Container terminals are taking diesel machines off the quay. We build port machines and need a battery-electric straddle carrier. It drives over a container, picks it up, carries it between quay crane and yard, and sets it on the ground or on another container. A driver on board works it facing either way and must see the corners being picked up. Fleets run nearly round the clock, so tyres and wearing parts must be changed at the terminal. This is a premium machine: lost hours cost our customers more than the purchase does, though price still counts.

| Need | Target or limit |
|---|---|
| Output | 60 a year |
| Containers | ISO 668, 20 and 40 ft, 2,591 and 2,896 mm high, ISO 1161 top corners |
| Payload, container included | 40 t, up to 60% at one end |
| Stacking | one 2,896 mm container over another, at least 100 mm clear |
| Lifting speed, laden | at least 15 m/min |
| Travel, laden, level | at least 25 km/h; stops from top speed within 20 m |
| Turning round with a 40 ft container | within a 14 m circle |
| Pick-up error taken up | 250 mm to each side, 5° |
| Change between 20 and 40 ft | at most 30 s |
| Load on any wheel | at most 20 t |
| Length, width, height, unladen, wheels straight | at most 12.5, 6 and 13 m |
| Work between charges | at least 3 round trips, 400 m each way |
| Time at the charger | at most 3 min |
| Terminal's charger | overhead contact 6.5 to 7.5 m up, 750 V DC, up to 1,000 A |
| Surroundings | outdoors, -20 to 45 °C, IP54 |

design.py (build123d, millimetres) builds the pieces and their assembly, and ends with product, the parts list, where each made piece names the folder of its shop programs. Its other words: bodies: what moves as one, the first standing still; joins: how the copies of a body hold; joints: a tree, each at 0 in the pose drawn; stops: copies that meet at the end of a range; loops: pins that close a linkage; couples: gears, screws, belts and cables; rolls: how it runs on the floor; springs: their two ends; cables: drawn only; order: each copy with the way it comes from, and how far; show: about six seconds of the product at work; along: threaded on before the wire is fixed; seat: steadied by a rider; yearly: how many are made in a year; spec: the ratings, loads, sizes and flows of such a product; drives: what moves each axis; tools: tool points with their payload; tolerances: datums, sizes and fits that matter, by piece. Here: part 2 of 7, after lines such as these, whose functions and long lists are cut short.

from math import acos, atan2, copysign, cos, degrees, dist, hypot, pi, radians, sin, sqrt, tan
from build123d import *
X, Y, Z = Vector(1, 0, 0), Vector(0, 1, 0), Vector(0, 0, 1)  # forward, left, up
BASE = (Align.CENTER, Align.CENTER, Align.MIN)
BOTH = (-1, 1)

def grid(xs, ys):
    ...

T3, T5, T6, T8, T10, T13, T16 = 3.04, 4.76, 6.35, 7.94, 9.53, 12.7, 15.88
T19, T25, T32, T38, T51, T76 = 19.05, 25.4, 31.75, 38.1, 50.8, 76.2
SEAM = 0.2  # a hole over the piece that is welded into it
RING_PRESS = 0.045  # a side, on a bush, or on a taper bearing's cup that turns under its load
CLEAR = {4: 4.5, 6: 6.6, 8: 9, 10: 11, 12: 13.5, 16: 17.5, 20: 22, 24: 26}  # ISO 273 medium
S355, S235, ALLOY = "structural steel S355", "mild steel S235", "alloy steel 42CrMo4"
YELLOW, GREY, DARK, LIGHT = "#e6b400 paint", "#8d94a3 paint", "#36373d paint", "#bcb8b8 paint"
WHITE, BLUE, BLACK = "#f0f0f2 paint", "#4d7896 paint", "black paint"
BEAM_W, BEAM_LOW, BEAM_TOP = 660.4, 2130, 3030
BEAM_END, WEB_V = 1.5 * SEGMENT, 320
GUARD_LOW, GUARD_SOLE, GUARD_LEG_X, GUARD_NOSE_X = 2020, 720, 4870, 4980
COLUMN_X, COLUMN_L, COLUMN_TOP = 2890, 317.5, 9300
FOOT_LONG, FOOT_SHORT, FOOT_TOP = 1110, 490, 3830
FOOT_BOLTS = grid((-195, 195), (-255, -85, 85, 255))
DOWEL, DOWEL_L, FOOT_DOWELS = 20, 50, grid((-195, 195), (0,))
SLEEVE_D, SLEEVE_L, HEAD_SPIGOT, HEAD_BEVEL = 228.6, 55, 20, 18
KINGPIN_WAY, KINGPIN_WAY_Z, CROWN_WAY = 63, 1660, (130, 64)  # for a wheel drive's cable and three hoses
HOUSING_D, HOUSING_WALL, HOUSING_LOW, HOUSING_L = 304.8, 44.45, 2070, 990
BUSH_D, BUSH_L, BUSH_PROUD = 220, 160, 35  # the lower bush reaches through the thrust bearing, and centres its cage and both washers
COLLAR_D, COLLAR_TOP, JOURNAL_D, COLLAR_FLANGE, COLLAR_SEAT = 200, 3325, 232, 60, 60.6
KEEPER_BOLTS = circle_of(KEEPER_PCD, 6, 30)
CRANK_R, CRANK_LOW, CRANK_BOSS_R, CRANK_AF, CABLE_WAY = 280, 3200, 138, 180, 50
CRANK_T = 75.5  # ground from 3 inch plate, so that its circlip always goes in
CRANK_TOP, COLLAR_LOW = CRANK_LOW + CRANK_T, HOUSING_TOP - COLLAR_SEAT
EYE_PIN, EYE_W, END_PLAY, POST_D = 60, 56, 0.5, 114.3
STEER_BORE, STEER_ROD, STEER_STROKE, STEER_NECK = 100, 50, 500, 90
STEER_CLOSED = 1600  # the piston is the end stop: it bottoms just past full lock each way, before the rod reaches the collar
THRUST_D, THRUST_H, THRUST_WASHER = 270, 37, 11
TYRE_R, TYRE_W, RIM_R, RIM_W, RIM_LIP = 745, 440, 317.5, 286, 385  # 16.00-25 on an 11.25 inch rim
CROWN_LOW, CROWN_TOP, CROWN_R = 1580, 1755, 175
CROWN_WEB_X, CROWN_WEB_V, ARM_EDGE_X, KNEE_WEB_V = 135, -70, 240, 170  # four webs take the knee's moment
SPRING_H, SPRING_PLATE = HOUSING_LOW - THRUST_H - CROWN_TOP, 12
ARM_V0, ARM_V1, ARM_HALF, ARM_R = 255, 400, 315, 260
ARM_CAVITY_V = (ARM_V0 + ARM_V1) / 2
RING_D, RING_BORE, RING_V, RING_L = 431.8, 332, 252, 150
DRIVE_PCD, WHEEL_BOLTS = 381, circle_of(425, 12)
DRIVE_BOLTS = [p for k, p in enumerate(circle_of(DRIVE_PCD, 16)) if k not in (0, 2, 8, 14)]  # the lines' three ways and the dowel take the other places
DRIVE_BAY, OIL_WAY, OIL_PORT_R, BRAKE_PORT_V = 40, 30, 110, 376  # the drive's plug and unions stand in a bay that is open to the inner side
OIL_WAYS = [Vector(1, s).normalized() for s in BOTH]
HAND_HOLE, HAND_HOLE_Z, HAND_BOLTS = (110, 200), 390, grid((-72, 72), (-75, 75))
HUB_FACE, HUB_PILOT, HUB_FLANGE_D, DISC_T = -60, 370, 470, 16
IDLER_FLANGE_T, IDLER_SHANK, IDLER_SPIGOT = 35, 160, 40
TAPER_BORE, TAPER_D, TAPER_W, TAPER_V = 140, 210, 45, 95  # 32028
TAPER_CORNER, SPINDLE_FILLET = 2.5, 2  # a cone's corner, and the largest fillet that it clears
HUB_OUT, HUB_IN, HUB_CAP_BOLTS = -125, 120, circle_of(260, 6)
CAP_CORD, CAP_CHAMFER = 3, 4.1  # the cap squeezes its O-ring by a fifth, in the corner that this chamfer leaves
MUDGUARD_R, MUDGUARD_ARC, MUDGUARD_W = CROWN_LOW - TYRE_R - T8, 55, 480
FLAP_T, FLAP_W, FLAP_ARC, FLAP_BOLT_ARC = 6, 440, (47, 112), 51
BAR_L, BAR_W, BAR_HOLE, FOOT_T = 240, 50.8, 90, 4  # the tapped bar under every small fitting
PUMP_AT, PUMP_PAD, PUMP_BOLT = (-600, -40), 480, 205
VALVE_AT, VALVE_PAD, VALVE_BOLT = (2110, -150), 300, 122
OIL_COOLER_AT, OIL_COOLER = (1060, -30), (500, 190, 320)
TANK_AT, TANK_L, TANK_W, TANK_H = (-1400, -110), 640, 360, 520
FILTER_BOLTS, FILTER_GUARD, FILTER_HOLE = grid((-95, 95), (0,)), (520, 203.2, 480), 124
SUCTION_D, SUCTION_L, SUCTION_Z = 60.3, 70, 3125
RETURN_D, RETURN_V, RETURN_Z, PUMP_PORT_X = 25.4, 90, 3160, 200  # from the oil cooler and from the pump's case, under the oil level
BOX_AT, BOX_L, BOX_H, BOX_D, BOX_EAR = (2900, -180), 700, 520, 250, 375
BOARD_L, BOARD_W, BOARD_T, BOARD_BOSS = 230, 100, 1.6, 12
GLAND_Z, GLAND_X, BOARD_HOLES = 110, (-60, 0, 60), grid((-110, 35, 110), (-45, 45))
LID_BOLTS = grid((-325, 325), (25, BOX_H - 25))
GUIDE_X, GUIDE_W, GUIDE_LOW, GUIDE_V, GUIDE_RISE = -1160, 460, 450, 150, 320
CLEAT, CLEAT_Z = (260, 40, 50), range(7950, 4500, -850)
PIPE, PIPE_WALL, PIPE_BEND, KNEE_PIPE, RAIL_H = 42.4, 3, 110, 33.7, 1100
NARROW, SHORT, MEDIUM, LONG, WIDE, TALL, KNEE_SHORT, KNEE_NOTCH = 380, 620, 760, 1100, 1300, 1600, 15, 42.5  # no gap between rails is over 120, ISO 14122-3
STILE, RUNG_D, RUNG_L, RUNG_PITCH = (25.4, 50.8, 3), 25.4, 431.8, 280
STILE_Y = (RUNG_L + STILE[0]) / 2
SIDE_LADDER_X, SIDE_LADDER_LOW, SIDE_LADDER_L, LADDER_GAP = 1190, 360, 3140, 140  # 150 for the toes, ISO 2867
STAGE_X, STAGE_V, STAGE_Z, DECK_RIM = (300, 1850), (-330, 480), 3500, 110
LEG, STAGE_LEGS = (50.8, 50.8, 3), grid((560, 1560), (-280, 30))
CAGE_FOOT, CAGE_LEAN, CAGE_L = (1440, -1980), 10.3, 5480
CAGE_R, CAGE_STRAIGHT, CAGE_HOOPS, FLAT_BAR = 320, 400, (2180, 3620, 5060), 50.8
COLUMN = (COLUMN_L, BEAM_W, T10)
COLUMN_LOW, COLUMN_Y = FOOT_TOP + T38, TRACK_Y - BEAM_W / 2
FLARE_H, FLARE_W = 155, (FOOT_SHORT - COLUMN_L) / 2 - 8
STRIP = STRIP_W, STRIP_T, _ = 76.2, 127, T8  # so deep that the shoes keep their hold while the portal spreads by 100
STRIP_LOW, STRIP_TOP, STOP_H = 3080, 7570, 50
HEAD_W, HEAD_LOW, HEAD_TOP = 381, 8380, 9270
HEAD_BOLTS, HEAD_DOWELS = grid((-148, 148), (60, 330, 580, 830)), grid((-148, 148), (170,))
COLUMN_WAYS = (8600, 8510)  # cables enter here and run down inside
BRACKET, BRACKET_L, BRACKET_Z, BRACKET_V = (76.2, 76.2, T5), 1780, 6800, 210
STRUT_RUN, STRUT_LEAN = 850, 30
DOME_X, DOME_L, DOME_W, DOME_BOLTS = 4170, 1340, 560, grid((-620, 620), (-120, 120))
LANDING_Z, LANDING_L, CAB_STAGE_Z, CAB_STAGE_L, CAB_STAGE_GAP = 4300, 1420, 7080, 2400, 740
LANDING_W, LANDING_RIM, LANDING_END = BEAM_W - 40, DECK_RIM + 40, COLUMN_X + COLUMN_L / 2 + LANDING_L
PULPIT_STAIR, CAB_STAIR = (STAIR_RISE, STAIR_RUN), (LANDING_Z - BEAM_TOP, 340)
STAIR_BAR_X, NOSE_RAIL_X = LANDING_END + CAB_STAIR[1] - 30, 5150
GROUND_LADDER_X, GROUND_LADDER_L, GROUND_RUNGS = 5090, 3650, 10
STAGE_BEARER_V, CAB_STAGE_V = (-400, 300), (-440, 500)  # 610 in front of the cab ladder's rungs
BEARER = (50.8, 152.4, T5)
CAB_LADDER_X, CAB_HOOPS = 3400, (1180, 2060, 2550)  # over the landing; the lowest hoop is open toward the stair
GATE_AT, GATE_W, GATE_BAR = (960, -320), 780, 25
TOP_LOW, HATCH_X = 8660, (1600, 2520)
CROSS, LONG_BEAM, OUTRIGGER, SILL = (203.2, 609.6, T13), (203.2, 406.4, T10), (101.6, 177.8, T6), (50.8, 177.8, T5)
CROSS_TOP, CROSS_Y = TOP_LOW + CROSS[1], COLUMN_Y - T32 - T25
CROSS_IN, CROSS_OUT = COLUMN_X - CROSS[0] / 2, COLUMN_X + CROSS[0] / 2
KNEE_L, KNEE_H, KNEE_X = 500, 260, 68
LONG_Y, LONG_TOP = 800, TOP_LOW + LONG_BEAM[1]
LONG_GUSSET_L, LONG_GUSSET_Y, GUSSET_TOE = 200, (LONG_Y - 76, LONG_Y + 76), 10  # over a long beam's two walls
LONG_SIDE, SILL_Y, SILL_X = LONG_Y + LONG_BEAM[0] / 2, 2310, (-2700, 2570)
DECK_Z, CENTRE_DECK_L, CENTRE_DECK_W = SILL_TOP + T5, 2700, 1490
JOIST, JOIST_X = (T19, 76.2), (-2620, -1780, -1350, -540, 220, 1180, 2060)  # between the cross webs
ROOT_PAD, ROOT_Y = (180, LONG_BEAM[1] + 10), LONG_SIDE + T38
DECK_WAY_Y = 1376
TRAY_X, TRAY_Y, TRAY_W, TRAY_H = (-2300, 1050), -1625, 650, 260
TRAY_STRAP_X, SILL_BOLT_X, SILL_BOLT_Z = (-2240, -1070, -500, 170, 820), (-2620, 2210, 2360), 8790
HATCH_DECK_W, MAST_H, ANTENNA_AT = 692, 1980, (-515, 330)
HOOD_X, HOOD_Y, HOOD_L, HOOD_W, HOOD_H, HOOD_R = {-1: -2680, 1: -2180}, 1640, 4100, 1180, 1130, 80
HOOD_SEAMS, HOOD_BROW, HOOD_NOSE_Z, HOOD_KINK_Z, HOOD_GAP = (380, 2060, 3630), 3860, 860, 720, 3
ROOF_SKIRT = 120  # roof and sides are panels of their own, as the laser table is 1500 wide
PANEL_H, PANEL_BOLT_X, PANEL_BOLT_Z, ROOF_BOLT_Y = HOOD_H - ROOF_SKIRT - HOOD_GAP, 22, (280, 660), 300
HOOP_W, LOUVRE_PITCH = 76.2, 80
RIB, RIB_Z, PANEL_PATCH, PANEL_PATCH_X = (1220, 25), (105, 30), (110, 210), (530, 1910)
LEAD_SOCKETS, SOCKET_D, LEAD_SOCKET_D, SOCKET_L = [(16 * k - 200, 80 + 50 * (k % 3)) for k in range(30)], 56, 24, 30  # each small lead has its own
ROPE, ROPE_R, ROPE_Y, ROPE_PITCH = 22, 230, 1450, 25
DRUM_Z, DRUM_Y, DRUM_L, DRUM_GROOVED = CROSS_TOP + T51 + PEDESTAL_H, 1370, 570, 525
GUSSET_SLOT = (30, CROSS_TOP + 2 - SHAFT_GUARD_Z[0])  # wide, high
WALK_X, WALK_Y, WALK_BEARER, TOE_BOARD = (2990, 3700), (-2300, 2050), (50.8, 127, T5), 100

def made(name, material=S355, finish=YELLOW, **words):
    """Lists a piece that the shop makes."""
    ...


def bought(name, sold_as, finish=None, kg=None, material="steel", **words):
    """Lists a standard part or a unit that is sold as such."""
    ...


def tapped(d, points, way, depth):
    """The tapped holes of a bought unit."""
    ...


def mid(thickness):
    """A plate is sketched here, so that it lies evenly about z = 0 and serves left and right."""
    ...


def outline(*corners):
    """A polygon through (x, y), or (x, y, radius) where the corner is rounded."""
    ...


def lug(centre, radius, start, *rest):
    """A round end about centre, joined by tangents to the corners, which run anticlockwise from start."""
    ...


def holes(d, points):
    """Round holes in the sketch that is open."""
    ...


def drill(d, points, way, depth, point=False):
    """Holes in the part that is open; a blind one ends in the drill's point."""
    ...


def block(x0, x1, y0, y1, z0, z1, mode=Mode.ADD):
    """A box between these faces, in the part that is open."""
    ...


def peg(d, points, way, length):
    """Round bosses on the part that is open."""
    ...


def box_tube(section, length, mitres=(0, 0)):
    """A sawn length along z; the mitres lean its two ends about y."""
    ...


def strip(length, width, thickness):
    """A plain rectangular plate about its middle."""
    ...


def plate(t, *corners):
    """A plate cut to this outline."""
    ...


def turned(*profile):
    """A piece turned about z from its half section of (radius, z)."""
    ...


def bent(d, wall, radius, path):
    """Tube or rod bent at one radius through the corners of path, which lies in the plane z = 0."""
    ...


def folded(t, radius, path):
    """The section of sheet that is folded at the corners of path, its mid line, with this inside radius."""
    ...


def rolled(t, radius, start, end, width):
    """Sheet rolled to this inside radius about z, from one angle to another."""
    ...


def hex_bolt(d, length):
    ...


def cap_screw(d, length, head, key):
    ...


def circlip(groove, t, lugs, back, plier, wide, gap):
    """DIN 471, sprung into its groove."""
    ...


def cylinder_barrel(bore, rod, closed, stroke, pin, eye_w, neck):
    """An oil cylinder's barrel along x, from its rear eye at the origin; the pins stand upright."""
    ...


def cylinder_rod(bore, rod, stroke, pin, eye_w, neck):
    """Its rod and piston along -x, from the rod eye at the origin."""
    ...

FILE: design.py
def eye_seat(d, width, z):
    """The outline of a pin from z up through an eye of this width, with a DIN 471 groove above the eye."""
    groove, slot = {60: (57, 2.15), 35: (33, 1.6)}[d]
    r, low, top = d / 2 - 0.04, z + width + END_PLAY, z + width + 10
    return [(r, z), (r, low), (groove / 2, low), (groove / 2, low + slot), (r, low + slot), (r, top - 1), (r - 1, top), (0, top)]


@made("Crank pin", ALLOY, "steel")
def make_crank_pin():  # one diameter through crank and eye; it is welded at its lower end only, where nothing bends it
    seat = eye_seat(EYE_PIN, EYE_W, 0)
    r = seat[0][0]
    return turned((0, -CRANK_T), (r - 4, -CRANK_T), (r, 4 - CRANK_T), *seat[1:])


@made("Cylinder post", ALLOY)
def make_cylinder_post():
    return turned((0, 0), (POST_D / 2, 0), (POST_D / 2, CRANK_TOP - BEAM_TOP), *eye_seat(EYE_PIN, EYE_W, CRANK_TOP - BEAM_TOP))


@made("Post gusset")
def make_post_gusset():
    return plate(T25, (0, 0), (250, 0), (250, 30), (30, 200), (0, 200))


@made("Crank keeper")
def make_crank_keeper():
    with BuildPart() as p:
        with BuildSketch(mid(T13)):
            Circle(HOUSING_D / 2)
            holes(COLLAR_D + 1, [(0, 0)])
            holes(CLEAR[12], KEEPER_BOLTS)
            split(bisect_by=Plane.XZ.offset(-2), keep=Keep.BOTTOM)
        extrude(amount=T13)
    return p.part


@bought("Eye circlip", "shaft circlip DIN 471 60 x 2, groove 57 x 2.15", "blackened spring steel", 0.013316, "spring steel")
def make_eye_circlip():
    return circlip(57, 2, 7.4, 5.8, 2.5, 5.0, 6.3)


STEER_CYLINDER = "hydraulic cylinder 100/50 x 500, 210 bar, eyes for 60 mm pins, with dual absolute position encoder"


@bought("Steering cylinder barrel", STEER_CYLINDER, YELLOW, 42)
def make_steering_cylinder_barrel():
    return cylinder_barrel(STEER_BORE, STEER_ROD, STEER_CLOSED, STEER_STROKE, EYE_PIN, EYE_W, STEER_NECK)


@bought("Steering cylinder rod", STEER_CYLINDER, "chrome", 16)
def make_steering_cylinder_rod():
    return cylinder_rod(STEER_BORE, STEER_ROD, STEER_STROKE, EYE_PIN, EYE_W, STEER_NECK)


@bought("Kingpin thrust bearing", "sealed thrust roller bearing 81144, 220 x 270 x 37", "blackened steel", 4.6)
def make_kingpin_thrust_bearing():
    tight, free, step = BUSH_D / 2 + RING_PRESS, BUSH_D / 2 + 0.25, THRUST_H - THRUST_WASHER
    return turned((free, 0), (THRUST_D / 2, 0), (THRUST_D / 2, THRUST_H), (tight, THRUST_H), (tight, step), (free, step))


@bought("Rubber spring", "hollow rubber spring 370 x 244 with bonded end plates, free length 340, 1.2 kN/mm rising, 250 kN", "black rubber", 24, "rubber NR")
def make_rubber_spring():
    h, under = SPRING_H, SPRING_H - SPRING_PLATE
    return turned((122, 0), (165, 0), (185, 0.17 * h), (185, 0.33 * h), (162, h / 2), (185, 0.67 * h), (185, 0.83 * h), (165, under), (165, h), (91, h), (91, under), (122, under))


# ---------------------------------------------------------------- wheel arms, hubs and wheels
def crown(opening, v):
    with BuildPart() as p:
        with BuildSketch(mid(T25)):
            add(lug((0, 0), CROWN_R, (ARM_HALF, ARM_V0), (ARM_HALF, ARM_V1 - T19), (-ARM_HALF, ARM_V1 - T19), (-ARM_HALF, ARM_V0)))
            with Locations((0, v)):
                add(opening, mode=Mode.SUBTRACT)
        extrude(amount=T25)
    return p.part


@made("Crown floor")
def make_crown_floor():
    return crown(SlotOverall(*CROWN_WAY), ARM_CAVITY_V)


@made("Crown top")
def make_crown_top():
    return crown(Circle((SLEEVE_D + SEAM) / 2), 0)


@made("Crown web")
def make_crown_web():
    return strip(ARM_V1 - T19 - CROWN_WEB_V, CROWN_TOP - CROWN_LOW - 2 * T25, T32)


@made("Crown knee web")
def make_crown_knee_web():  # stands over an arm's edge
    return strip(ARM_V1 - T19 - KNEE_WEB_V, CROWN_TOP - CROWN_LOW - 2 * T25, T32)


def arm_plate(top):
    shoulder = CROWN_LOW - TYRE_R
    rise = [(ARM_HALF, top - TYRE_R), (-ARM_HALF, top - TYRE_R)] if top > CROWN_LOW else []
    with BuildPart() as p:
        with BuildSketch(mid(T19)):
            add(lug((0, 0), ARM_R, (ARM_HALF, shoulder), *rise, (-ARM_HALF, shoulder)))
            holes(RING_D + SEAM, [(0, 0)])
        extrude(amount=T19)
    return p.part


@made("Arm tyre plate")
def make_arm_tyre_plate():
    return arm_plate(CROWN_LOW)


@made("Arm back plate")
def make_arm_back_plate():
    with BuildPart() as p:
        add(arm_plate(CROWN_TOP))
        with BuildSketch(mid(T19)):  # a hand goes in here, to lead the drive's lines through the ring
            with Locations((0, HAND_HOLE_Z)):
                SlotOverall(*HAND_HOLE[::-1], rotation=90)
        extrude(amount=T19, mode=Mode.SUBTRACT)
        drill(8, [(x, HAND_HOLE_Z + z, T19 / 2) for x, z in HAND_BOLTS], -Z, T19)
    return p.part


@made("Hand hole cover", S235)
def make_hand_hole_cover():
    with BuildPart() as p:
        with BuildSketch(mid(T3)):
            RectangleRounded(HAND_HOLE[0] + 70, HAND_HOLE[1] + 40, 30)
            holes(CLEAR[8], HAND_BOLTS)
        extrude(amount=T3)
    return p.part


@made("Arm edge")
def make_arm_edge():
    return strip(CROWN_LOW - TYRE_R, ARM_V1 - ARM_V0 - 2 * T19, T13)


@made("Arm ring")
def make_arm_ring():
    with BuildPart() as p:
        add(turned((RING_BORE / 2 + 1, 0), (RING_D / 2, 0), (RING_D / 2, RING_L), (RING_BORE / 2, RING_L), (RING_BORE / 2, 1)))
        drill(CLEAR[24], [(x, y, 0) for x, y in DRIVE_BOLTS], Z, RING_L)
        drill(DOWEL, [(-DRIVE_PCD / 2, 0, 0)], Z, DOWEL_L / 2 + 2, point=True)
        for d, way in ((KINGPIN_WAY, X), *[(OIL_WAY, way) for way in OIL_WAYS]):
            drill(d, [(0, 0, ARM_CAVITY_V - RING_V)], way, RING_D)
    return p.part


def flap_bolts(radius, offset=0):
    a = radians(FLAP_BOLT_ARC)
    return [(radius * cos(a), radius * sin(a), v + offset) for v in (-150, 150)], Vector(cos(a), sin(a), 0)


@made("Mudguard", S235)
def make_mudguard():
    with BuildPart() as p:
        add(rolled(T8, MUDGUARD_R, -MUDGUARD_ARC, MUDGUARD_ARC, MUDGUARD_W))
        drill(8, *flap_bolts(MUDGUARD_R - 2), T8 + 4)
    return p.part


@made("Mud flap", "rubber", "black rubber")
def make_mud_flap():
    with BuildPart() as p:
        add(rolled(FLAP_T, MUDGUARD_R + T8, *FLAP_ARC, FLAP_W))
        drill(CLEAR[8], *flap_bolts(MUDGUARD_R), T8 + FLAP_T + 2)
    return p.part


WHEEL = "16.00-25 port tyre on a five-piece 11.25-25 disc rim, 10 bar"


@bought("Tyre", WHEEL, "#37343a rubber", 235, "rubber NR")
def make_tyre():
    bead, side = RIM_W / 2, TYRE_W / 2
    inside = [(TYRE_R - 62, 110), (TYRE_R - 110, side - 48), (520, side - 32), (RIM_R, bead - 40)]
    wall = [(RIM_R, bead), (RIM_LIP, bead), (RIM_LIP + 20, side - 35), (460, side - 12), (530, side), (620, side - 2), (690, side - 14), (TYRE_R - 22, side - 32), (TYRE_R - 6, side - 60)]
    tread = [(TYRE_R, 88), (TYRE_R - 22, 80), (TYRE_R, 72)]
    right = inside + wall + tread
    return turned(*right, *[(r, -v) for r, v in right[::-1]])


@bought("Rim", WHEEL, YELLOW, 125)
def make_rim():
    bead, well = RIM_W / 2, RIM_R - 12
    with BuildPart() as p:
        add(turned((HUB_PILOT / 2 + 0.1, HUB_FACE), (well, HUB_FACE), (well, bead + 8), (RIM_R + 20, bead + 14), (RIM_LIP, bead + 28), (RIM_LIP, bead), (RIM_R, bead),
                   (RIM_R, -bead), (RIM_LIP, -bead), (RIM_LIP, -bead - 28), (RIM_R + 20, -bead - 14), (RIM_R + 8, -bead - 26), (well, -bead - 26),
                   (well, HUB_FACE - DISC_T), (HUB_PILOT / 2 + 0.1, HUB_FACE - DISC_T)))
        drill(CLEAR[20], [(x, y, HUB_FACE) for x, y in WHEEL_BOLTS], -Z, DISC_T)
    return p.part


WHEEL_DRIVE = ("electric wheel drive, oil cooled: 70 kW 650 V motor, 530 N m, 950 N m peak, with resolver, spring-applied parking brake 900 N m, "
               "planetary gearbox 30:1 and wet multi-disc service brake 35 kN m at 100 bar")
DRIVE_TAPS = [(x, y, RING_V) for x, y in DRIVE_BOLTS]
HUB_TAPS = [(x, y, HUB_FACE) for x, y in WHEEL_BOLTS]


@bought("Wheel motor", WHEEL_DRIVE, YELLOW, 215, threads=tapped(24, DRIVE_TAPS, -Z, IDLER_FLANGE_T))
def make_wheel_motor():
    pilot, back, flange = RING_BORE / 2 - 0.05, ARM_V1 - 4, RING_V - IDLER_FLANGE_T
    with BuildPart() as p:
        add(turned((0, -100), (135, -100), (135, 100), (170, 100), (170, flange), (RING_D / 2, flange), (RING_D / 2, RING_V), (pilot, RING_V),
                   (pilot, RING_V + 25), (150, RING_V + 25), (150, back - 10), (140, back), (0, back)))
        drill(24, DRIVE_TAPS, -Z, IDLER_FLANGE_T)
        with BuildSketch(Plane.XY.offset(RING_V)):
            with Locations((-DRIVE_PCD / 2, 0)):
                SlotCenterToCenter(2, DOWEL + 0.05)
        extrude(amount=-IDLER_FLANGE_T, mode=Mode.SUBTRACT)
        block(DRIVE_BAY, RING_D, -RING_D, RING_D, RING_V + 30, back, Mode.SUBTRACT)
        peg(SOCKET_D, [(DRIVE_BAY, 0, ARM_CAVITY_V - 9)], X, SOCKET_L)  # keyed
        peg(20, [(DRIVE_BAY, 0, BRAKE_PORT_V)], X, 20)
        for way in OIL_WAYS:
            peg(24, [(0, 0, ARM_CAVITY_V)], way, OIL_PORT_R)
    return p.part


@bought("Wheel drive hub", WHEEL_DRIVE, YELLOW, 135, threads=tapped(20, HUB_TAPS, Z, 32))
def make_wheel_drive_hub():
    with BuildPart() as p:
        add(turned((0, -100.2), (135.1, -100.2), (135.1, 99.8), (180, 99.8), (180, HUB_FACE + 32), (HUB_FLANGE_D / 2, HUB_FACE + 32), (HUB_FLANGE_D / 2, HUB_FACE),
                   (HUB_PILOT / 2, HUB_FACE), (HUB_PILOT / 2, -142), (HUB_PILOT / 2 - 8, -150), (140, -150), (128, -175), (25, -175), (25, -190), (0, -190)))
        drill(20, HUB_TAPS, Z, 32)
    return p.part


@made("Idler flange")
def make_idler_flange():
    pilot, bore, rim = RING_BORE / 2 - 0.05, (IDLER_SHANK + SEAM) / 2, RING_D / 2 - 2
    with BuildPart() as p:
        add(turned((bore, -IDLER_FLANGE_T), (rim, -IDLER_FLANGE_T), (rim, 0), (pilot, 0), (pilot, IDLER_SPIGOT - 1), (pilot - 1, IDLER_SPIGOT), (bore, IDLER_SPIGOT)))
        drill(24, [(x, y, 0) for x, y in DRIVE_BOLTS], -Z, IDLER_FLANGE_T)
    return p.part


@made("Idler spindle", ALLOY, "steel", threads=[{"male": True, "d": 130, "pitch": 2, "from": [0, 0, -TAPER_V - 28], "to": [0, 0, -TAPER_V - 6]}])
def make_idler_spindle():  # thread M130 x 2 for a KMK 26 lock nut
    seat, end, top = TAPER_BORE / 2 - 0.01, -TAPER_V - 28, RING_V + IDLER_SPIGOT + 8
    return turned((0, end), (63, end), (65, end + 2), (65, -TAPER_V - 4), (63, -TAPER_V - 4), (63, -TAPER_V + 1), (seat - 1, -TAPER_V + 1), (seat, -TAPER_V + 2), (seat, TAPER_V, SPINDLE_FILLET),
                  (IDLER_SHANK / 2 - 1, TAPER_V), (IDLER_SHANK / 2, TAPER_V + 3), (IDLER_SHANK / 2, top), (0, top))


@made("Idler hub", "ductile iron")
def make_idler_hub():
    seat, shoulder, flange = TAPER_D / 2 - RING_PRESS, TAPER_V - TAPER_W, HUB_FACE + 32
    with BuildPart() as p:
        add(turned((seat + CAP_CHAMFER, HUB_OUT), (145, HUB_OUT), (145, HUB_FACE - 20), (HUB_PILOT / 2 - 1, HUB_FACE - 20), (HUB_PILOT / 2, HUB_FACE - 19), (HUB_PILOT / 2, HUB_FACE),
                   (HUB_FLANGE_D / 2, HUB_FACE), (HUB_FLANGE_D / 2, flange), (135, flange), (135, HUB_IN), (seat + 1, HUB_IN), (seat, HUB_IN - 1), (seat, shoulder),
                   (seat - 9, shoulder), (seat - 9, -shoulder), (seat, -shoulder), (seat, HUB_OUT + CAP_CHAMFER)))
        drill(20, HUB_TAPS, Z, 32)
        drill(12, [(x, y, HUB_OUT) for x, y in HUB_CAP_BOLTS], Z, 34, point=True)
    return p.part


@made("Idler cap")
def make_idler_cap():
    with BuildPart() as p:
        add(turned((0, -24), (24, -24), (25, -23), (25, -14), (144, -14), (145, -13), (145, 0), (TAPER_D / 2 - 0.1, 0), (TAPER_D / 2 - 0.1, 9), (TAPER_D / 2 - 1.1, 10), (92, 10), (92, -4), (0, -4)))
        drill(CLEAR[12], [(x, y, 0) for x, y in HUB_CAP_BOLTS], -Z, 14)
    return p.part


@bought("Cap O-ring", f"ORING {TAPER_D}x{CAP_CORD}")
def make_cap_o_ring():
    with BuildPart() as p:
        Torus((TAPER_D + CAP_CORD) / 2, CAP_CORD / 2)
    return p.part


TAPER = "taper roller bearing 32028, 140 x 210 x 45"


@bought("Hub bearing cup", TAPER, "ground steel", 1.7)
def make_hub_bearing_cup():
    return turned((89, 0), (TAPER_D / 2, 0), (TAPER_D / 2, 34), (99, 34))


@bought("Hub bearing cone", TAPER, "ground steel", 3.6)
def make_hub_bearing_cone():
    return turned((TAPER_BORE / 2, 0), (88.95, 0), (98.95, 34), (84, TAPER_W), (TAPER_BORE / 2, TAPER_W, TAPER_CORNER))


@bought("Hub seal", "rotary shaft seal 160 x 210 x 15, type AS, nbr", "black rubber", 0.25, "rubber NBR")
def make_hub_seal():
    return turned((IDLER_SHANK / 2, 0), (TAPER_D / 2, 0), (TAPER_D / 2, 15), (IDLER_SHANK / 2 + 6, 15), (IDLER_SHANK / 2, 4))


@bought("Hub lock nut", "bearing lock nut KMK 26, M130 x 2, self-locking", "blackened steel", 1.2,
        threads=[{"male": False, "d": 130, "pitch": 2, "from": [0, 0, 0], "to": [0, 0, 21]}])
def make_hub_lock_nut():
    with BuildPart() as p:
        with BuildSketch():
            Circle(82.5)
            holes(130, [(0, 0)])
            with PolarLocations(82.5, 4):
                Rectangle(10, 12, mode=Mode.SUBTRACT)
        extrude(amount=21)
    return p.part


# ---------------------------------------------------------------- fittings on the side frames
@made("Mounting bar", S235)
def make_mounting_bar():
    with BuildPart() as p:
        Box(BAR_L, BAR_W, T19)
        drill(8, [(s * BAR_HOLE, 0, T19 / 2) for s in BOTH], -Z, T19)
    return p.part


def fitting_foot():
    """The foot of a small fitting, in the part that is open."""
    Box(BAR_L - 20, BAR_W, FOOT_T, align=BASE)
    drill(CLEAR[8], [(s * BAR_HOLE, 0, 0) for s in BOTH], Z, FOOT_T)


def pad(size, bolt):
    with BuildPart() as p:
        with BuildSketch(mid(T25)):
            RectangleRounded(size, size, 20)
            holes(12, grid((-bolt, bolt), (-bolt, bolt)))
        extrude(amount=T25)
    return p.part


def unit_flange(size, bolt):
    """A unit's square flange, in the part that is open."""
    Box(size, size, T13, align=BASE)
    drill(CLEAR[12], [(x, y, 0) for x, y in grid((-bolt, bolt), (-bolt, bolt))], Z, T13)


@made("Pump pad")
def make_pump_pad():
    return pad(PUMP_PAD, PUMP_BOLT)


@made("Valve pad")
def make_valve_pad():
    return pad(VALVE_PAD, VALVE_BOLT)


@bought("Steering pump", "upright motor with a load-sensing piston pump, relief valve, and sense and case drain ports, 650 V 30 kW, up to 210 bar or 140 l/min", BLUE, 290)
def make_steering_pump():
    with BuildPart() as p:
        unit_flange(PUMP_PAD, PUMP_BOLT)
        add(turned((0, T13), (190, T13), (190, 130), (250, 150), (250, 190), (222, 190), (222, 790), (256, 790), (256, 1010), (225, 1075), (150, 1095), (0, 1095)))
        with BuildSketch(Plane.XY.offset(190)):
            with PolarLocations(235, 24):
                Rectangle(30, 14)  # cooling fins
        extrude(amount=600)
        block(-390, -200, -190, 60, 130, 430)  # terminal box
        block(-PUMP_PORT_X, PUMP_PORT_X, -110, 110, T13, 125)  # port faces: suction and case drain behind, pressure and sense ahead
    return p.part


@bought("Steering valve block", "proportional steering valve block, 3 sections, 24 V 1 A pilot coils, with a proportional brake valve, a cooling oil outlet and accumulator 10 l", "#26272b paint", 92)
def make_steering_valve_block():
    with BuildPart() as p:
        unit_flange(VALVE_PAD, VALVE_BOLT)
        block(-95, 95, -130, 130, T13, 420)
        peg(60, [(0, -130, z) for z in (100, 220, 340)], -Y, 60)  # coils
        peg(60, [(95, -60, 340)], X, 50)  # brake valve
        peg(190, [(0, 20, 420)], Z, 430)
        peg(70, [(0, 20, 850)], Z, 60)
    return p.part


@bought("Oil cooler", "oil to air cooler 0.3 kW/K with guarded fan, 24 V 200 W", "#26272b paint", 22, "aluminium 6061-T6")
def make_oil_cooler():  # takes the heat of two wheel drives and their brakes
    length, width, height = OIL_COOLER
    with BuildPart() as p:
        unit_flange(VALVE_PAD, VALVE_BOLT)
        block(-length / 2, length / 2, -width / 2, width / 2, T13, height)
        drill(210, [(s * length / 4, -width / 2, height / 2 + T13) for s in BOTH], Y, 15)  # fans
    return p.part


def arch(t, radius, span, width, height):
    """Sheet folded to stand on two legs at y = 0, with these outside sizes."""
    half, top = (span - t) / 2, height - t / 2
    with BuildPart() as p:
        with BuildSketch(mid(width)):
            add(folded(t, radius, [(-half, 0), (-half, top), (half, top), (half, 0)]))
        extrude(amount=width)
    return p.part


@made("Tank shell", S235)
def make_tank_shell():
    with BuildPart() as p:
        add(arch(T6, 16, TANK_L, TANK_W, TANK_H))
        drill(FILTER_HOLE, [(0, TANK_H, 0)], -Y, T6)
        drill(SUCTION_D + SEAM, [(TANK_L / 2, SUCTION_Z - BEAM_TOP, 0)], -X, T6)
        drill(RETURN_D + SEAM, [(TANK_L / 2, RETURN_Z - BEAM_TOP, s * RETURN_V) for s in BOTH], -X, T6)
    return p.part


@made("Suction stub", S235)
def make_suction_stub():
    return pipe(SUCTION_D, SUCTION_L)


@made("Return stub", S235)
def make_return_stub():
    return pipe(RETURN_D, SUCTION_L)


@made("Filter seat", S235)
def make_filter_seat():
    with BuildPart() as p:
        with BuildSketch(mid(T13)):
            Circle(115)
            holes(FILTER_HOLE, [(0, 0)])
            holes(8, FILTER_BOLTS)
        extrude(amount=T13)
    return p.part


@made("Filter guard", S235)
def make_filter_guard():
    with BuildPart() as p:
        add(arch(T6, 16, *FILTER_GUARD))
        drill(30, [(x, FILTER_GUARD[2], z) for x, z in FILTER_BOLTS], -Y, T6)  # for the socket's extension
    return p.part


@made("Tank wall", S235)
def make_tank_wall():
    half, top = TANK_L / 2 - T6, TANK_H - T6
    return plate(T6, (-half, 0), (half, 0), (half, top, 16), (-half, top, 16))

@bought("Return filter", "tank-top return filter, 10 micron, with flange seal, filler and breather", YELLOW, 9)
def make_return_filter():
    with BuildPart() as p:
        add(turned((0, -120), (60, -120), (60, 0), (110, 0), (110, FOOT_T), (68, FOOT_T), (68, 230), (78, 230), (78, 290), (40, 320), (0, 320)))
        drill(CLEAR[8], [(x, y, 0) for x, y in FILTER_BOLTS], Z, FOOT_T)
        peg(60, [(0, 0, 160)], Y, 130)
    return p.part


NODE_BOX = "stainless enclosure 700 x 520 x 250, IP66, with lid seal, vent plug and three cable glands"
BOARD_TAPS = [(x, BOX_D / 2 - 2 - BOARD_BOSS, BOX_H / 2 + z) for x, z in BOARD_HOLES]
LID_TAPS = [(x, -BOX_D / 2, z) for x, z in LID_BOLTS]


@bought("Node box", NODE_BOX, "#98969c paint", 17, "stainless steel 304", threads=tapped(4, BOARD_TAPS, Y, 10) + tapped(8, LID_TAPS, Y, 20))
def make_node_box():
    with BuildPart() as p:
        Box(BOX_L, BOX_D, BOX_H, align=BASE)
        block(-BOX_L / 2 + 2, BOX_L / 2 - 2, -BOX_D, BOX_D / 2 - 2, 2, BOX_H - 2, Mode.SUBTRACT)
        Box(2 * BOX_EAR + 50, BAR_L, FOOT_T, align=BASE)
        for x, y, z in LID_TAPS:
            block(x - 24, x + 24, y, y + 20, z - 24, z + 24)
        peg(9, BOARD_TAPS, Y, BOARD_BOSS)
        drill(4, BOARD_TAPS, Y, 10)
        drill(8, LID_TAPS, Y, 20)
        drill(CLEAR[8], [(x, y, 0) for x, y in grid((-BOX_EAR, BOX_EAR), (-BAR_HOLE, BAR_HOLE))], Z, FOOT_T)
        peg(33, [(x, BOX_D / 2, GLAND_Z) for x in GLAND_X], Y, 26)  # cable glands
        drill(20, [(x, BOX_D / 2 - 2, GLAND_Z) for x in GLAND_X], Y, 28)
    return p.part


@bought("Node box lid", NODE_BOX, "#98969c paint", 6, "stainless steel 304")
def make_node_box_lid():
    with BuildPart() as p:
        block(-BOX_L / 2, BOX_L / 2, -BOX_D / 2 - 3, -BOX_D / 2, 0, BOX_H)
        drill(CLEAR[8], LID_TAPS, -Y, 3)
    return p.part


@made("Node board", "FR4", "green plastic")
def make_node_board():  # CAN input and output node
    with BuildPart() as p:
        with BuildSketch():
            Rectangle(BOARD_L, BOARD_W)
            holes(4.3, BOARD_HOLES)
        extrude(amount=BOARD_T)
    return p.part


@bought("Board screw", "ISO4762 M4x10")
def make_board_screw():
    return cap_screw(4, 10, 7, 3)


@made("Guide frame", S235)
def make_guide_frame():
    h = BEAM_LOW - GUIDE_LOW
    return bent(PIPE, PIPE_WALL, PIPE_BEND, [(-GUIDE_W / 2, h), (-GUIDE_W / 2, 0), (GUIDE_W / 2, 0), (GUIDE_W / 2, h)])


@made("Guide brace", S235)
def make_guide_brace():
    return strip(hypot(GUIDE_W, GUIDE_RISE) + 30, 32, T8)


@made("Guide fin", S235, BLACK)
def make_guide_fin():  # a fender at the guide's foot, within the tyres' width
    return plate(T10, (GUIDE_W / 2 + 20, 0), (GUIDE_W / 2 + 20, 500), (-GUIDE_W / 2 - 30, 500), (-GUIDE_W / 2 - 560, 20), (-GUIDE_W / 2 - 560, 0))


STOP_STATION = "stop button station, two channels, 24 V, 40 mm red mushroom head"


@bought("Emergency stop box", STOP_STATION, "yellow plastic", 0.3, "PC")
def make_emergency_stop_box():
    with BuildPart() as p:
        fitting_foot()
        block(-38, 38, -38, 38, FOOT_T, 58)
    return p.part


@bought("Emergency stop button", STOP_STATION, "red plastic", 0.03, "PA6")
def make_emergency_stop_button():
    return turned((0, 58), (14, 58), (14, 72), (20, 72), (20, 84), (14, 90), (0, 90))


@bought("Limit switch", "inductive safety limit switch, 20 mm range, two channels, 24 V", "yellow plastic", 0.25, "PBT-GF30")
def make_limit_switch():  # ends the lift before the stop
    with BuildPart() as p:
        fitting_foot()
        block(-55, 55, -20, 20, FOOT_T, 34)
    return p.part


@bought("Position scanner", "laser scanner in a weather hood, 24 V 15 W", "white plastic", 6, "PC")
def make_position_scanner():
    with BuildPart() as p:
        fitting_foot()
        with BuildSketch(Plane.XY.offset(FOOT_T)):
            RectangleRounded(140, 220, 35)
        extrude(amount=320)
    return p.part


@bought("Beacon", "amber LED beacon on a stalk, 24 V 10 W", "orange plastic", 0.9, "PC")
def make_beacon():
    with BuildPart() as p:
        fitting_foot()
        add(turned((0, FOOT_T), (20, FOOT_T), (20, 80), (50, 90), (50, 190), (36, 210), (0, 210)))
    return p.part


@bought("Work lamp", "LED work lamp, 24 V 60 W", "black plastic", 2.5, "aluminium A380")
def make_work_lamp():
    with BuildPart() as p:
        fitting_foot()
        add(turned((0, FOOT_T), (25, FOOT_T), (25, 50), (65, 70), (72, 130), (0, 130)))
    return p.part


# ---------------------------------------------------------------- ladders, platforms and rails
def hoop(width, height=RAIL_H):
    return bent(PIPE, PIPE_WALL, PIPE_BEND, [(-width / 2, 0), (-width / 2, height), (width / 2, height), (width / 2, 0)])


def pipe(d, length):
    with BuildPart() as p:
        with BuildSketch():
            Circle(d / 2)
            holes(d - 2 * PIPE_WALL, [(0, 0)])
        extrude(amount=length)
    return p.part


def knee_rail(width):
    """Its ends are notched to lie round the two legs of a rail."""
    with BuildPart() as p:
        with Locations((0, 0, KNEE_SHORT)):
            add(pipe(KNEE_PIPE, width - 2 * KNEE_SHORT))
        drill(KNEE_NOTCH, [(-KNEE_PIPE, 0, z) for z in (0, width)], X, 2 * KNEE_PIPE)
    return p.part


def deck(length, width, rim, slots=0):
    """A walkway along z, folded from tread plate; its rims hang down, or stand up as toe boards if rim is negative."""
    half = (width - T5) / 2
    with BuildPart() as p:
        with BuildSketch(mid(length)):
            add(folded(T5, 10, [(-half, -rim), (-half, -T5 / 2), (half, -T5 / 2), (half, -rim)]))
        extrude(amount=length)
        if slots:  # an open tread, through which rain and slush fall
            with BuildSketch(Plane.XZ):
                with GridLocations(0, 80, 1, slots):
                    SlotOverall(width / 2, 16)
            extrude(amount=T5, mode=Mode.SUBTRACT)
    return p.part


@made("Narrow rail", S235)
def make_narrow_rail():
    return hoop(NARROW)


@made("Short rail", S235)
def make_short_rail():
    return hoop(SHORT)


@made("Medium rail", S235)
def make_medium_rail():
    return hoop(MEDIUM)


@made("Long rail", S235)
def make_long_rail():
    return hoop(LONG)


@made("Wide rail", S235)
def make_wide_rail():
    return hoop(WIDE)


@made("Tall rail", S235)
def make_tall_rail():
    return hoop(SHORT, TALL)


@made("Narrow knee rail", S235)
def make_narrow_knee_rail():
    return knee_rail(NARROW)


@made("Short knee rail", S235)
def make_short_knee_rail():
    return knee_rail(SHORT)


@made("Medium knee rail", S235)
def make_medium_knee_rail():
    return knee_rail(MEDIUM)


@made("Long knee rail", S235)
def make_long_knee_rail():
    return knee_rail(LONG)


@made("Wide knee rail", S235)
def make_wide_knee_rail():
    return knee_rail(WIDE)


@made("Rung", S235)
def make_rung():
    return pipe(RUNG_D, RUNG_L)


@made("Side stile", S235)
def make_side_stile():
    return box_tube(STILE, SIDE_LADDER_L)


@made("Cage stile", S235)
def make_cage_stile():
    return box_tube(STILE, CAGE_L)


@made("Ground stile", S235)
def make_ground_stile():  # runs on above the guard's lid as a handhold
    return box_tube(STILE, GROUND_LADDER_L)


@made("Nose step", S235)
def make_nose_step():  # fills the corner between the guard's nose and the ground ladder, and holds the ladder off
    rear, front = (GROUND_LADDER_X - GUARD_NOSE_X + s * (STILE_Y + STILE[0] / 2) for s in BOTH)
    with BuildPart() as p:
        with BuildSketch(mid(T10)):
            add(outline((rear, -WEB_V - LADDER_GAP), (front, -WEB_V - LADDER_GAP), (front, 0), (0, 0), (0, -WEB_V), (rear, -WEB_V)))
            Circle(WEB_V, mode=Mode.SUBTRACT)
        extrude(amount=T10)
    return p.part


@made("Stile cap", S235)
def make_stile_cap():
    with BuildPart() as p:
        with BuildSketch(mid(T3)):
            RectangleRounded(*STILE[:2], 2 * STILE[2])
        extrude(amount=T3)
    return p.part


@made("Ladder stand-off", S235)
def make_ladder_stand_off():
    return box_tube(STILE, LADDER_GAP)


@made("Ladder lug", S235)
def make_ladder_lug():
    with BuildPart() as p:
        with BuildSketch(mid(T5)):
            add(outline((-200, -RUNG_L / 2), (30, -RUNG_L / 2), (30, RUNG_L / 2), (-200, RUNG_L / 2)))
            holes(CLEAR[8], grid((0,), (-BAR_HOLE, BAR_HOLE)))
        extrude(amount=T5)
    return p.part


def cage_hoop(end, legs):
    with BuildPart() as p:
        add(rolled(T6, CAGE_R - T6, 90, end, FLAT_BAR))
        for s in legs:
            with Locations((CAGE_STRAIGHT / 2, s * (CAGE_R - T6 / 2))):
                Box(CAGE_STRAIGHT, T6, FLAT_BAR)
    return p.part


@made("Cage hoop", S235)
def make_cage_hoop():
    return cage_hoop(270, BOTH)


@made("Open cage hoop", S235)
def make_open_cage_hoop():
    return cage_hoop(240, [1])


@made("Cage tie", S235)
def make_cage_tie():
    return strip(2 * CAGE_R, FLAT_BAR, T6)


@made("Cage strap", S235)
def make_cage_strap():
    return strip(CAGE_HOOPS[-1] - CAGE_HOOPS[0] + FLAT_BAR, FLAT_BAR, T5)


@made("Cab cage strap", S235)
def make_cab_cage_strap():
    return strip(CAB_HOOPS[-1] - CAB_HOOPS[0] + FLAT_BAR, FLAT_BAR, T5)


@made("Side stage")
def make_side_stage():
    return deck(STAGE_X[1] - STAGE_X[0], STAGE_V[1] - STAGE_V[0], DECK_RIM, 8)


@made("Stage leg", S235)
def make_stage_leg():
    return box_tube(LEG, STAGE_Z - T5 - BEAM_TOP)


@made("Stage brace", S235)
def make_stage_brace():
    high, run, wide = STAGE_Z - T5 - BEAM_TOP, 480, 70
    return plate(T8, (0, high), (run, 0), (run + wide, 0), (wide, high))


def stringer(rise, run):
    return plate(T6, (0, 0), (-40, 0), (-40, 70), (70, 70), (run + 60, 80 - rise), (run + 60, -rise), (run - 100, -rise), (0, -LANDING_RIM))


@made("Stair stringer", S235)
def make_stair_stringer():
    return stringer(*PULPIT_STAIR)


@made("Cab stair stringer", S235)
def make_cab_stair_stringer():
    return stringer(*CAB_STAIR)


@made("Stair foot", S235)
def make_stair_foot():  # ties the stringers to the guard's lid
    with BuildPart() as p:
        with BuildSketch(mid(T5)):
            Rectangle(100, RUNG_L)
            holes(CLEAR[8], grid((0,), (-BAR_HOLE, BAR_HOLE)))
        extrude(amount=T5)
    return p.part


@made("Stair rail", S235)
def make_stair_rail():
    rise, run = PULPIT_STAIR
    return bent(PIPE, PIPE_WALL, PIPE_BEND, [(40, -120), (40, RAIL_H + 60), (run + 20, RAIL_H - rise + 160), (run + 20, 10 - rise)])


@made("Cab stair rail", S235)
def make_cab_stair_rail():
    rise, run = CAB_STAIR
    return bent(PIPE, PIPE_WALL, PIPE_BEND, [(40, -120), (40, RAIL_H + 160), (run + 20, 500), (run + 20, 10 - rise)])


@made("Nose rail", S235)
def make_nose_rail():  # the inner handrail runs on to the guard's nose
    rise, run = CAB_STAIR
    nose = NOSE_RAIL_X - LANDING_END
    return bent(PIPE, PIPE_WALL, PIPE_BEND, [(40, -120), (40, RAIL_H + 160), (nose, RAIL_H - rise), (nose, 60 - rise), (run - 60, 60 - rise)])


@made("Landing")
def make_landing():
    return deck(LANDING_L, LANDING_W, LANDING_RIM, 15)


@made("Landing end")
def make_landing_end():  # takes the stair's head to the landing's rims
    half = LANDING_W / 2 - T5
    return plate(T10, (-half, -LANDING_RIM), (half, -LANDING_RIM), (half, -T5, 10), (-half, -T5, 10))


@made("Stage root")
def make_stage_root():
    return strip(STAGE_BEARER_V[1] - STAGE_BEARER_V[0] + BEARER[0], BEARER[1] + 50, T25)


@made("Stage bearer")
def make_stage_bearer():
    return box_tube(BEARER, CAB_STAGE_L - T25)


@made("Cab stage")
def make_cab_stage():
    return deck(CAB_STAGE_L - CAB_STAGE_GAP, CAB_STAGE_V[1] - CAB_STAGE_V[0], -TOE_BOARD)


@made("Stage toe board")
def make_stage_toe_board():
    half = (CAB_STAGE_V[1] - CAB_STAGE_V[0]) / 2 - T5
    return plate(T5, (-half, TOE_BOARD), (-half, 15), (15 - half, 0), (half - 15, 0), (half, 15), (half, TOE_BOARD))  # rain runs out at the corners


@made("Gate post", S235)
def make_gate_post():  # the gate shuts against it
    return pipe(PIPE, RAIL_H)


@made("Gate post cap", S235)
def make_gate_post_cap():
    with BuildPart() as p:
        Cylinder(PIPE / 2, T3)
    return p.part


GATE = "self-closing ladder gate 780 wide, ISO 14122-3, on a weld-on post with spring hinges"
GATE_KNUCKLES = (480, 1030)


@bought("Gate hinge", GATE, YELLOW, 6)
def make_gate_hinge():
    with BuildPart() as p:
        Cylinder(20, RAIL_H + 20, align=BASE)
        peg(60, [(0, 0, z + dz) for z, dz in grid(GATE_KNUCKLES, (-15.1, 70.1))], Z, 15)
        block(-33, 0, 0, 70, GATE_KNUCKLES[0] - 15.1, GATE_KNUCKLES[0] - 0.1)
        block(-33, -GATE_BAR / 2, 45, 70, GATE_KNUCKLES[0] - 0.1, GATE_KNUCKLES[0] + 60)  # ends the swing
    return p.part


@bought("Gate leaf", GATE, YELLOW, 5)
def make_gate_leaf():
    low, high = GATE_KNUCKLES[0] + 20, GATE_KNUCKLES[1] + 70
    with BuildPart() as p:
        block(0, GATE_W, -GATE_BAR / 2, GATE_BAR / 2, low, high)
        block(0, GATE_W - GATE_BAR, -GATE_BAR, GATE_BAR, low + GATE_BAR, high - GATE_BAR, Mode.SUBTRACT)
        peg(60, [(0, 0, z) for z in GATE_KNUCKLES], Z, 70)
        drill(40.2, [(0, 0, 0)], Z, high)
    return p.part


# ---------------------------------------------------------------- columns
@made("Column", S355, GREY)
def make_column():  # a press-formed, seam-welded section, sawn to length
    with BuildPart() as p:
        add(box_tube(COLUMN, COLUMN_TOP - T10 - COLUMN_LOW))
        drill(CABLE_WAY, [(0, 0, z - COLUMN_LOW) for z in COLUMN_WAYS], -X, COLUMN_L)
    return p.part


@made("Column base", S355, GREY)
def make_column_base():
    with BuildPart() as p:
        with BuildSketch(mid(T38)):
            Rectangle(FOOT_SHORT, BEAM_W)
            holes(24, FOOT_BOLTS)
            holes(DOWEL + 0.03, FOOT_DOWELS)
            holes(150, [(0, 0)])
        extrude(amount=T38)
    return p.part


@made("Column cap", S355, GREY)
def make_column_cap():
    with BuildPart() as p:
        with BuildSketch(mid(T10)):
            RectangleRounded(COLUMN_L, BEAM_W, 2 * T10)
        extrude(amount=T10)
    return p.part


@made("Lifting eye")
def make_lifting_eye():  # for the crane that stands the column up
    with BuildPart() as p:
        with BuildSketch(mid(T19)):
            add(lug((0, 130), 55, (-65, 0), (65, 0)))
            holes(50, [(0, 130)])
        extrude(amount=T19)
    return p.part


@made("Cable cleat", S235, DARK)
def make_cable_cleat():  # the cables that run outside a column are tied to these
    span, wide, high = CLEAT
    side = [(span / 2 + wide, T3 / 2), (span / 2, T3 / 2), (span / 2, high)]
    with BuildPart() as p:
        with BuildSketch(mid(wide)):
            add(folded(T3, 3, [*[(-x, y) for x, y in side], *side[::-1]]))
        extrude(amount=wide)
    return p.part


@made("Flare gusset", S355, GREY)
def make_flare_gusset():
    return plate(T13, (0, 0), (FLARE_W, 0), (0, FLARE_H))


@made("Flare plate", S355, GREY)
def make_flare_plate():
    return strip(hypot(FLARE_W, FLARE_H), BEAM_W, T6)


@made("Guide strip", S355, "#5c5a5a paint")
def make_guide_strip():
    return box_tube(STRIP, STRIP_TOP - FOOT_TOP)


@made("Foot guide strip", S355, "#5c5a5a paint")
def make_foot_guide_strip():  # two dowels set the column's strip in line with it
    return box_tube(STRIP, FOOT_TOP - STRIP_LOW)


@made("Hoist stop", S355, GREY)
def make_hoist_stop():
    return strip(STRIP_W, STOP_H, T19)


def head_plate(t, d, dowel):
    with BuildPart() as p:
        with BuildSketch(mid(t)):
            Rectangle(HEAD_W, HEAD_TOP - HEAD_LOW, align=(Align.CENTER, Align.MIN))
            holes(d, HEAD_BOLTS)
            holes(dowel, HEAD_DOWELS)
        extrude(amount=t)
    return p.part


@made("Head pad", S355, GREY)
def make_head_pad():
    return head_plate(T32, 24, DOWEL)


@made("Contact pad", S355, GREY)
def make_contact_pad():
    return strip(2 * BRACKET_V + BRACKET[0] + 24, BRACKET[1] + 24, T10)


@made("Contact beam", S355, DARK)
def make_contact_beam():
    return box_tube(BRACKET, BRACKET_L)


def strut(run):
    return box_tube(BRACKET, run / cos(radians(STRUT_LEAN)), (STRUT_LEAN, STRUT_LEAN - 90))


@made("Contact strut", S355, DARK)
def make_contact_strut():
    return strut(STRUT_RUN)


@made("Contact shelf", S355, DARK)
def make_contact_shelf():
    with BuildPart() as p:
        with BuildSketch(mid(T19)):
            Rectangle(DOME_L, 2 * BRACKET_V + BRACKET[0])
            holes(12, DOME_BOLTS)
            RectangleRounded(1100, 320, 60, mode=Mode.SUBTRACT)
        extrude(amount=T19)
    return p.part


@bought("Charging dome", "roof contact dome for a pantograph, 750 V 1000 A DC, 4 poles: plus, minus, earth and pilot", "#dcdee6 plastic", 48, "PBT-GF30")
def make_charging_dome():
    with BuildPart() as p:
        with BuildSketch(Plane.YZ):
            add(outline((-DOME_W / 2, 0), (DOME_W / 2, 0), (DOME_W / 2, 60), (110, 270), (110, 330), (-110, 330), (-110, 270), (-DOME_W / 2, 60)))
        extrude(amount=DOME_L / 2 - 90, both=True)
        with BuildSketch(Plane.YZ.offset(DOME_L / 2 - 90)):  # the funnel that the pantograph's head runs into
            add(outline((-200, 40), (200, 40), (60, 280), (-60, 280)))
        extrude(amount=-300, mode=Mode.SUBTRACT)
        Box(DOME_L, DOME_W, T13, align=BASE)
        drill(CLEAR[12], [(x, y, 0) for x, y in DOME_BOLTS], Z, T13)
    return p.part


# ---------------------------------------------------------------- top frame
@made("Cross beam")
def make_cross_beam():
    return box_tube(CROSS, 2 * CROSS_Y)


@made("Cross end plate")
def make_cross_end_plate():
    return head_plate(T25, CLEAR[24], DOWEL + 0.03)


@made("Knee web")
def make_knee_web():
    return plate(T13, (0, 0), (KNEE_L, 0), (0, -KNEE_H))


@made("Knee flange")
def make_knee_flange():
    return strip(hypot(KNEE_L, KNEE_H) - 60, CROSS[0] - 20, T13)


@made("Long beam", S355, DARK)
def make_long_beam():
    return box_tube(LONG_BEAM, 2 * CROSS_IN)


def stiffener(t, section, *corners):
    """A plate that stands on a hollow section and fits its round corners; x runs out from one wall, y up from the underside."""
    with BuildPart() as p:
        with BuildSketch(mid(t)):
            add(outline(*corners))
            RectangleRounded(*section[:2], 2 * section[2], align=(Align.MAX, Align.MIN), mode=Mode.SUBTRACT)
        extrude(amount=t)
    return p.part


@made("Long beam gusset", S355, DARK)
def make_long_beam_gusset():  # takes the front ropes' pull from a cross beam's top into the long beam, past the wall
    low, top = LONG_BEAM[1], CROSS[1] - 2
    return stiffener(T13, CROSS, (-GUSSET_TOE, low), (LONG_GUSSET_L, low), (LONG_GUSSET_L, low + GUSSET_TOE), (GUSSET_TOE, top), (-GUSSET_TOE, top))


@made("Outrigger", S355, DARK)
def make_outrigger():
    return box_tube(OUTRIGGER, SILL_Y - ROOT_Y)


@made("Outrigger pad", S355, DARK)
def make_outrigger_pad():  # takes an outrigger's moment past the long beam's wall, to its top and bottom
    return strip(*ROOT_PAD, T38)


@made("Cross web", S355, DARK)
def make_cross_web():  # carries that moment across to the other side, so that the long beams don't twist
    with BuildPart() as p:
        with BuildSketch(mid(T10)):
            Rectangle(2 * LONG_Y - LONG_BEAM[0], LONG_BEAM[1] - 2 * LONG_BEAM[2])
            with GridLocations(440, 0, 3, 1):
                SlotOverall(320, 200, mode=Mode.SUBTRACT)
        extrude(amount=T10)
    return p.part


@made("Sill", S355, DARK)
def make_sill():
    with BuildPart() as p:
        add(box_tube(SILL, SILL_X[1] - SILL_X[0]))
        drill(CLEAR[12], [(-SILL[0] / 2, SILL_BOLT_Z - TOP_LOW - SILL[1] / 2, x - SILL_X[0]) for x in SILL_BOLT_X], X, SILL[0])
    return p.part


@made("Sill tab", S235, DARK)
def make_sill_tab():  # a tapped tab behind the sill, with an eye to tie cables to
    drop = SILL_BOLT_Z - TOP_LOW + 10
    with BuildPart() as p:
        with BuildSketch(mid(T13)):
            with Locations((drop / 2, 0)):
                SlotCenterToCenter(drop, 44)
            holes(12, [(0, 0)])
            holes(16, [(drop, 0)])
        extrude(amount=T13)
    return p.part


@bought("Sill bolt, thread lock", "ISO4017 M12x65")
def make_sill_bolt():
    return hex_bolt(12, 65)


@made("Hood deck", S235, DARK)
def make_hood_deck():
    with BuildPart() as p:
        with BuildSketch(mid(T5)):
            Rectangle(HOOD_L / 2, SILL_Y - ROOT_Y)
            with Locations((0, DECK_WAY_Y - (ROOT_Y + SILL_Y) / 2)):
                SlotOverall(1700, 160, mode=Mode.SUBTRACT)  # cable way
        extrude(amount=T5)
    return p.part


@made("Centre deck", S235, DARK)
def make_centre_deck():
    with BuildPart() as p:
        with BuildSketch(mid(T5)):
            Rectangle(CENTRE_DECK_L, CENTRE_DECK_W)
            with Locations((0, -480)):
                SlotOverall(2200, 100, mode=Mode.SUBTRACT)  # cable way
            with Locations(*[(CROSS_IN - CENTRE_DECK_L / 2, s * LONG_Y) for s in BOTH]):
                Rectangle(2 * LONG_GUSSET_L + GUSSET_SLOT[0], LONG_GUSSET_Y[1] - LONG_GUSSET_Y[0] + GUSSET_SLOT[0], mode=Mode.SUBTRACT)  # for the gussets
        extrude(amount=T5)
    return p.part


@made("Deck joist", S355, DARK)
def make_deck_joist():
    with BuildPart() as p:
        Box(*JOIST, 2 * LONG_Y - LONG_BEAM[0], align=BASE)
    return p.part


@made("Cable tray", S235, LIGHT)
def make_cable_tray():
    return arch(T3, 5, TRAY_W, (TRAY_X[1] - TRAY_X[0]) / 2, TRAY_H)


@made("Tray strap", S235, LIGHT)
def make_tray_strap():
    return strip(TRAY_H - 20, 60, T3)


@made("Hatch deck")
def make_hatch_deck():
    return strip(HATCH_X[1] - HATCH_X[0] + OUTRIGGER[0], HATCH_DECK_W, T5)


@made("Hatch coaming", S235)
def make_hatch_coaming():
    return box_tube(BEARER, HATCH_X[1] - HATCH_X[0] - OUTRIGGER[0])


@made("Camera mast", S235, BLACK)
def make_camera_mast():
    return pipe(PIPE, MAST_H)


@bought("Camera", "dome camera on an angled foot, 24 V 6 W", "black plastic", 1.2, "PC")
def make_camera():
    with BuildPart() as p:
        fitting_foot()
        peg(40, [(0, 0, FOOT_T)], Z, 50)
        peg(90, [(0, 50, 80)], Vector(0, -3, 1), 190)
    return p.part


@bought("Antenna", "satellite and radio antenna on a mast, 24 V 5 W", "white plastic", 4, "PC")
def make_antenna():
    with BuildPart() as p:
        fitting_foot()
        add(turned((0, FOOT_T), (20, FOOT_T), (20, 1120), (70, 1130), (70, 1330), (50, 1355), (0, 1355)))
    return p.part


# ---------------------------------------------------------------- hoods
def seam_bolts(bay):
    return HOOD_SEAMS[bay] + PANEL_BOLT_X, HOOD_SEAMS[bay + 1] - PANEL_BOLT_X


@made("Hood hoop", S235, DARK)
def make_hood_hoop():
    half, top = HOOD_W / 2 - T3, HOOD_H - T3
    with BuildPart() as p:
        add(arch(T10, HOOD_R - T10, 2 * half, HOOP_W, top))
        for s in BOTH:
            drill(8, [(s * half, z, x) for z, x in grid(PANEL_BOLT_Z, (-PANEL_BOLT_X, PANEL_BOLT_X))], -X * s, T10)
            drill(8, [(s * ROOF_BOLT_Y, top, x) for x in (-PANEL_BOLT_X, PANEL_BOLT_X)], -Y, T10)
    return p.part


def hood_roof(start, end, bolts=()):
    with BuildPart() as p:
        add(arch(T3, HOOD_R, HOOD_W, end - start - 2 * HOOD_GAP, ROOF_SKIRT))
        if bolts:
            drill(CLEAR[8], [(y, ROOF_SKIRT, x - (start + end) / 2) for x, y in grid(bolts, (-ROOF_BOLT_Y, ROOF_BOLT_Y))], -Y, T3)
    return p.part


def hood_side(corners, bolts):
    with BuildPart() as p:
        with BuildSketch(mid(T3)):
            add(outline(*corners))
            holes(CLEAR[8], grid(bolts, PANEL_BOLT_Z))
        extrude(amount=T3)
    return p.part


@made("Rear roof", S235, LIGHT)
def make_rear_roof():
    return hood_roof(-HOOD_GAP, HOOD_SEAMS[0])


@made("Middle roof", S235, LIGHT)
def make_middle_roof():
    return hood_roof(*HOOD_SEAMS[:2], seam_bolts(0))


@made("Front roof", S235, LIGHT)
def make_front_roof():
    return hood_roof(HOOD_SEAMS[1], HOOD_BROW, seam_bolts(1))


@made("Rear panel", S235, LIGHT)
def make_rear_panel():
    return strip(HOOD_SEAMS[0] - HOOD_GAP, PANEL_H, T3)


@made("Middle panel", S235, LIGHT)
def make_middle_panel():
    a, b = HOOD_SEAMS[0] + HOOD_GAP, HOOD_SEAMS[1] - HOOD_GAP
    return hood_side([(a, HOOD_GAP), (b, HOOD_GAP), (b, PANEL_H), (a, PANEL_H)], seam_bolts(0))


@made("Front panel", S235, LIGHT)
def make_front_panel():
    a, b = HOOD_SEAMS[1] + HOOD_GAP, HOOD_SEAMS[2] - HOOD_GAP
    return hood_side([(a, HOOD_GAP), (b, HOOD_GAP), (b, HOOD_KINK_Z), (HOOD_BROW - HOOD_GAP, PANEL_H), (a, PANEL_H)], seam_bolts(1))


@made("Nose panel", S235, LIGHT)
def make_nose_panel():
    a, b = HOOD_SEAMS[2] + HOOD_GAP, HOOD_BROW + HOOD_GAP
    return plate(T3, (a, 0), (HOOD_L, 0), (HOOD_L, HOOD_NOSE_Z), (b, HOOD_H), (b, PANEL_H), (a, HOOD_KINK_Z))


@made("Panel rib", S235, LIGHT)
def make_panel_rib():
    return strip(*RIB, T3)


@made("Panel patch", S235, LIGHT)
def make_panel_patch():  # stiffens a panel's lower corner
    return strip(*PANEL_PATCH, T3)


@made("Hood grille", S235, LIGHT)
def make_hood_grille():
    wide, rope = HOOD_W - 2 * T3, DRUM_Z - ROPE_R - DECK_Z
    with BuildPart() as p:
        with BuildSketch(mid(wide)):
            add(folded(T3, 5, [(HOOD_L - T3, 0), (HOOD_L - T3, HOOD_NOSE_Z), (HOOD_BROW + 2 * HOOD_GAP, HOOD_H - 2 * T3)]))
        extrude(amount=wide)
        with BuildSketch(Plane.YZ.offset(HOOD_L)):
            with Locations(*[(rope + k * LOUVRE_PITCH, 0) for k in range(-5, 4)]):  # the rope runs through one of them
                SlotOverall(wide - 160, 46, rotation=90)
        extrude(amount=-3 * T3, mode=Mode.SUBTRACT)
    return p.part
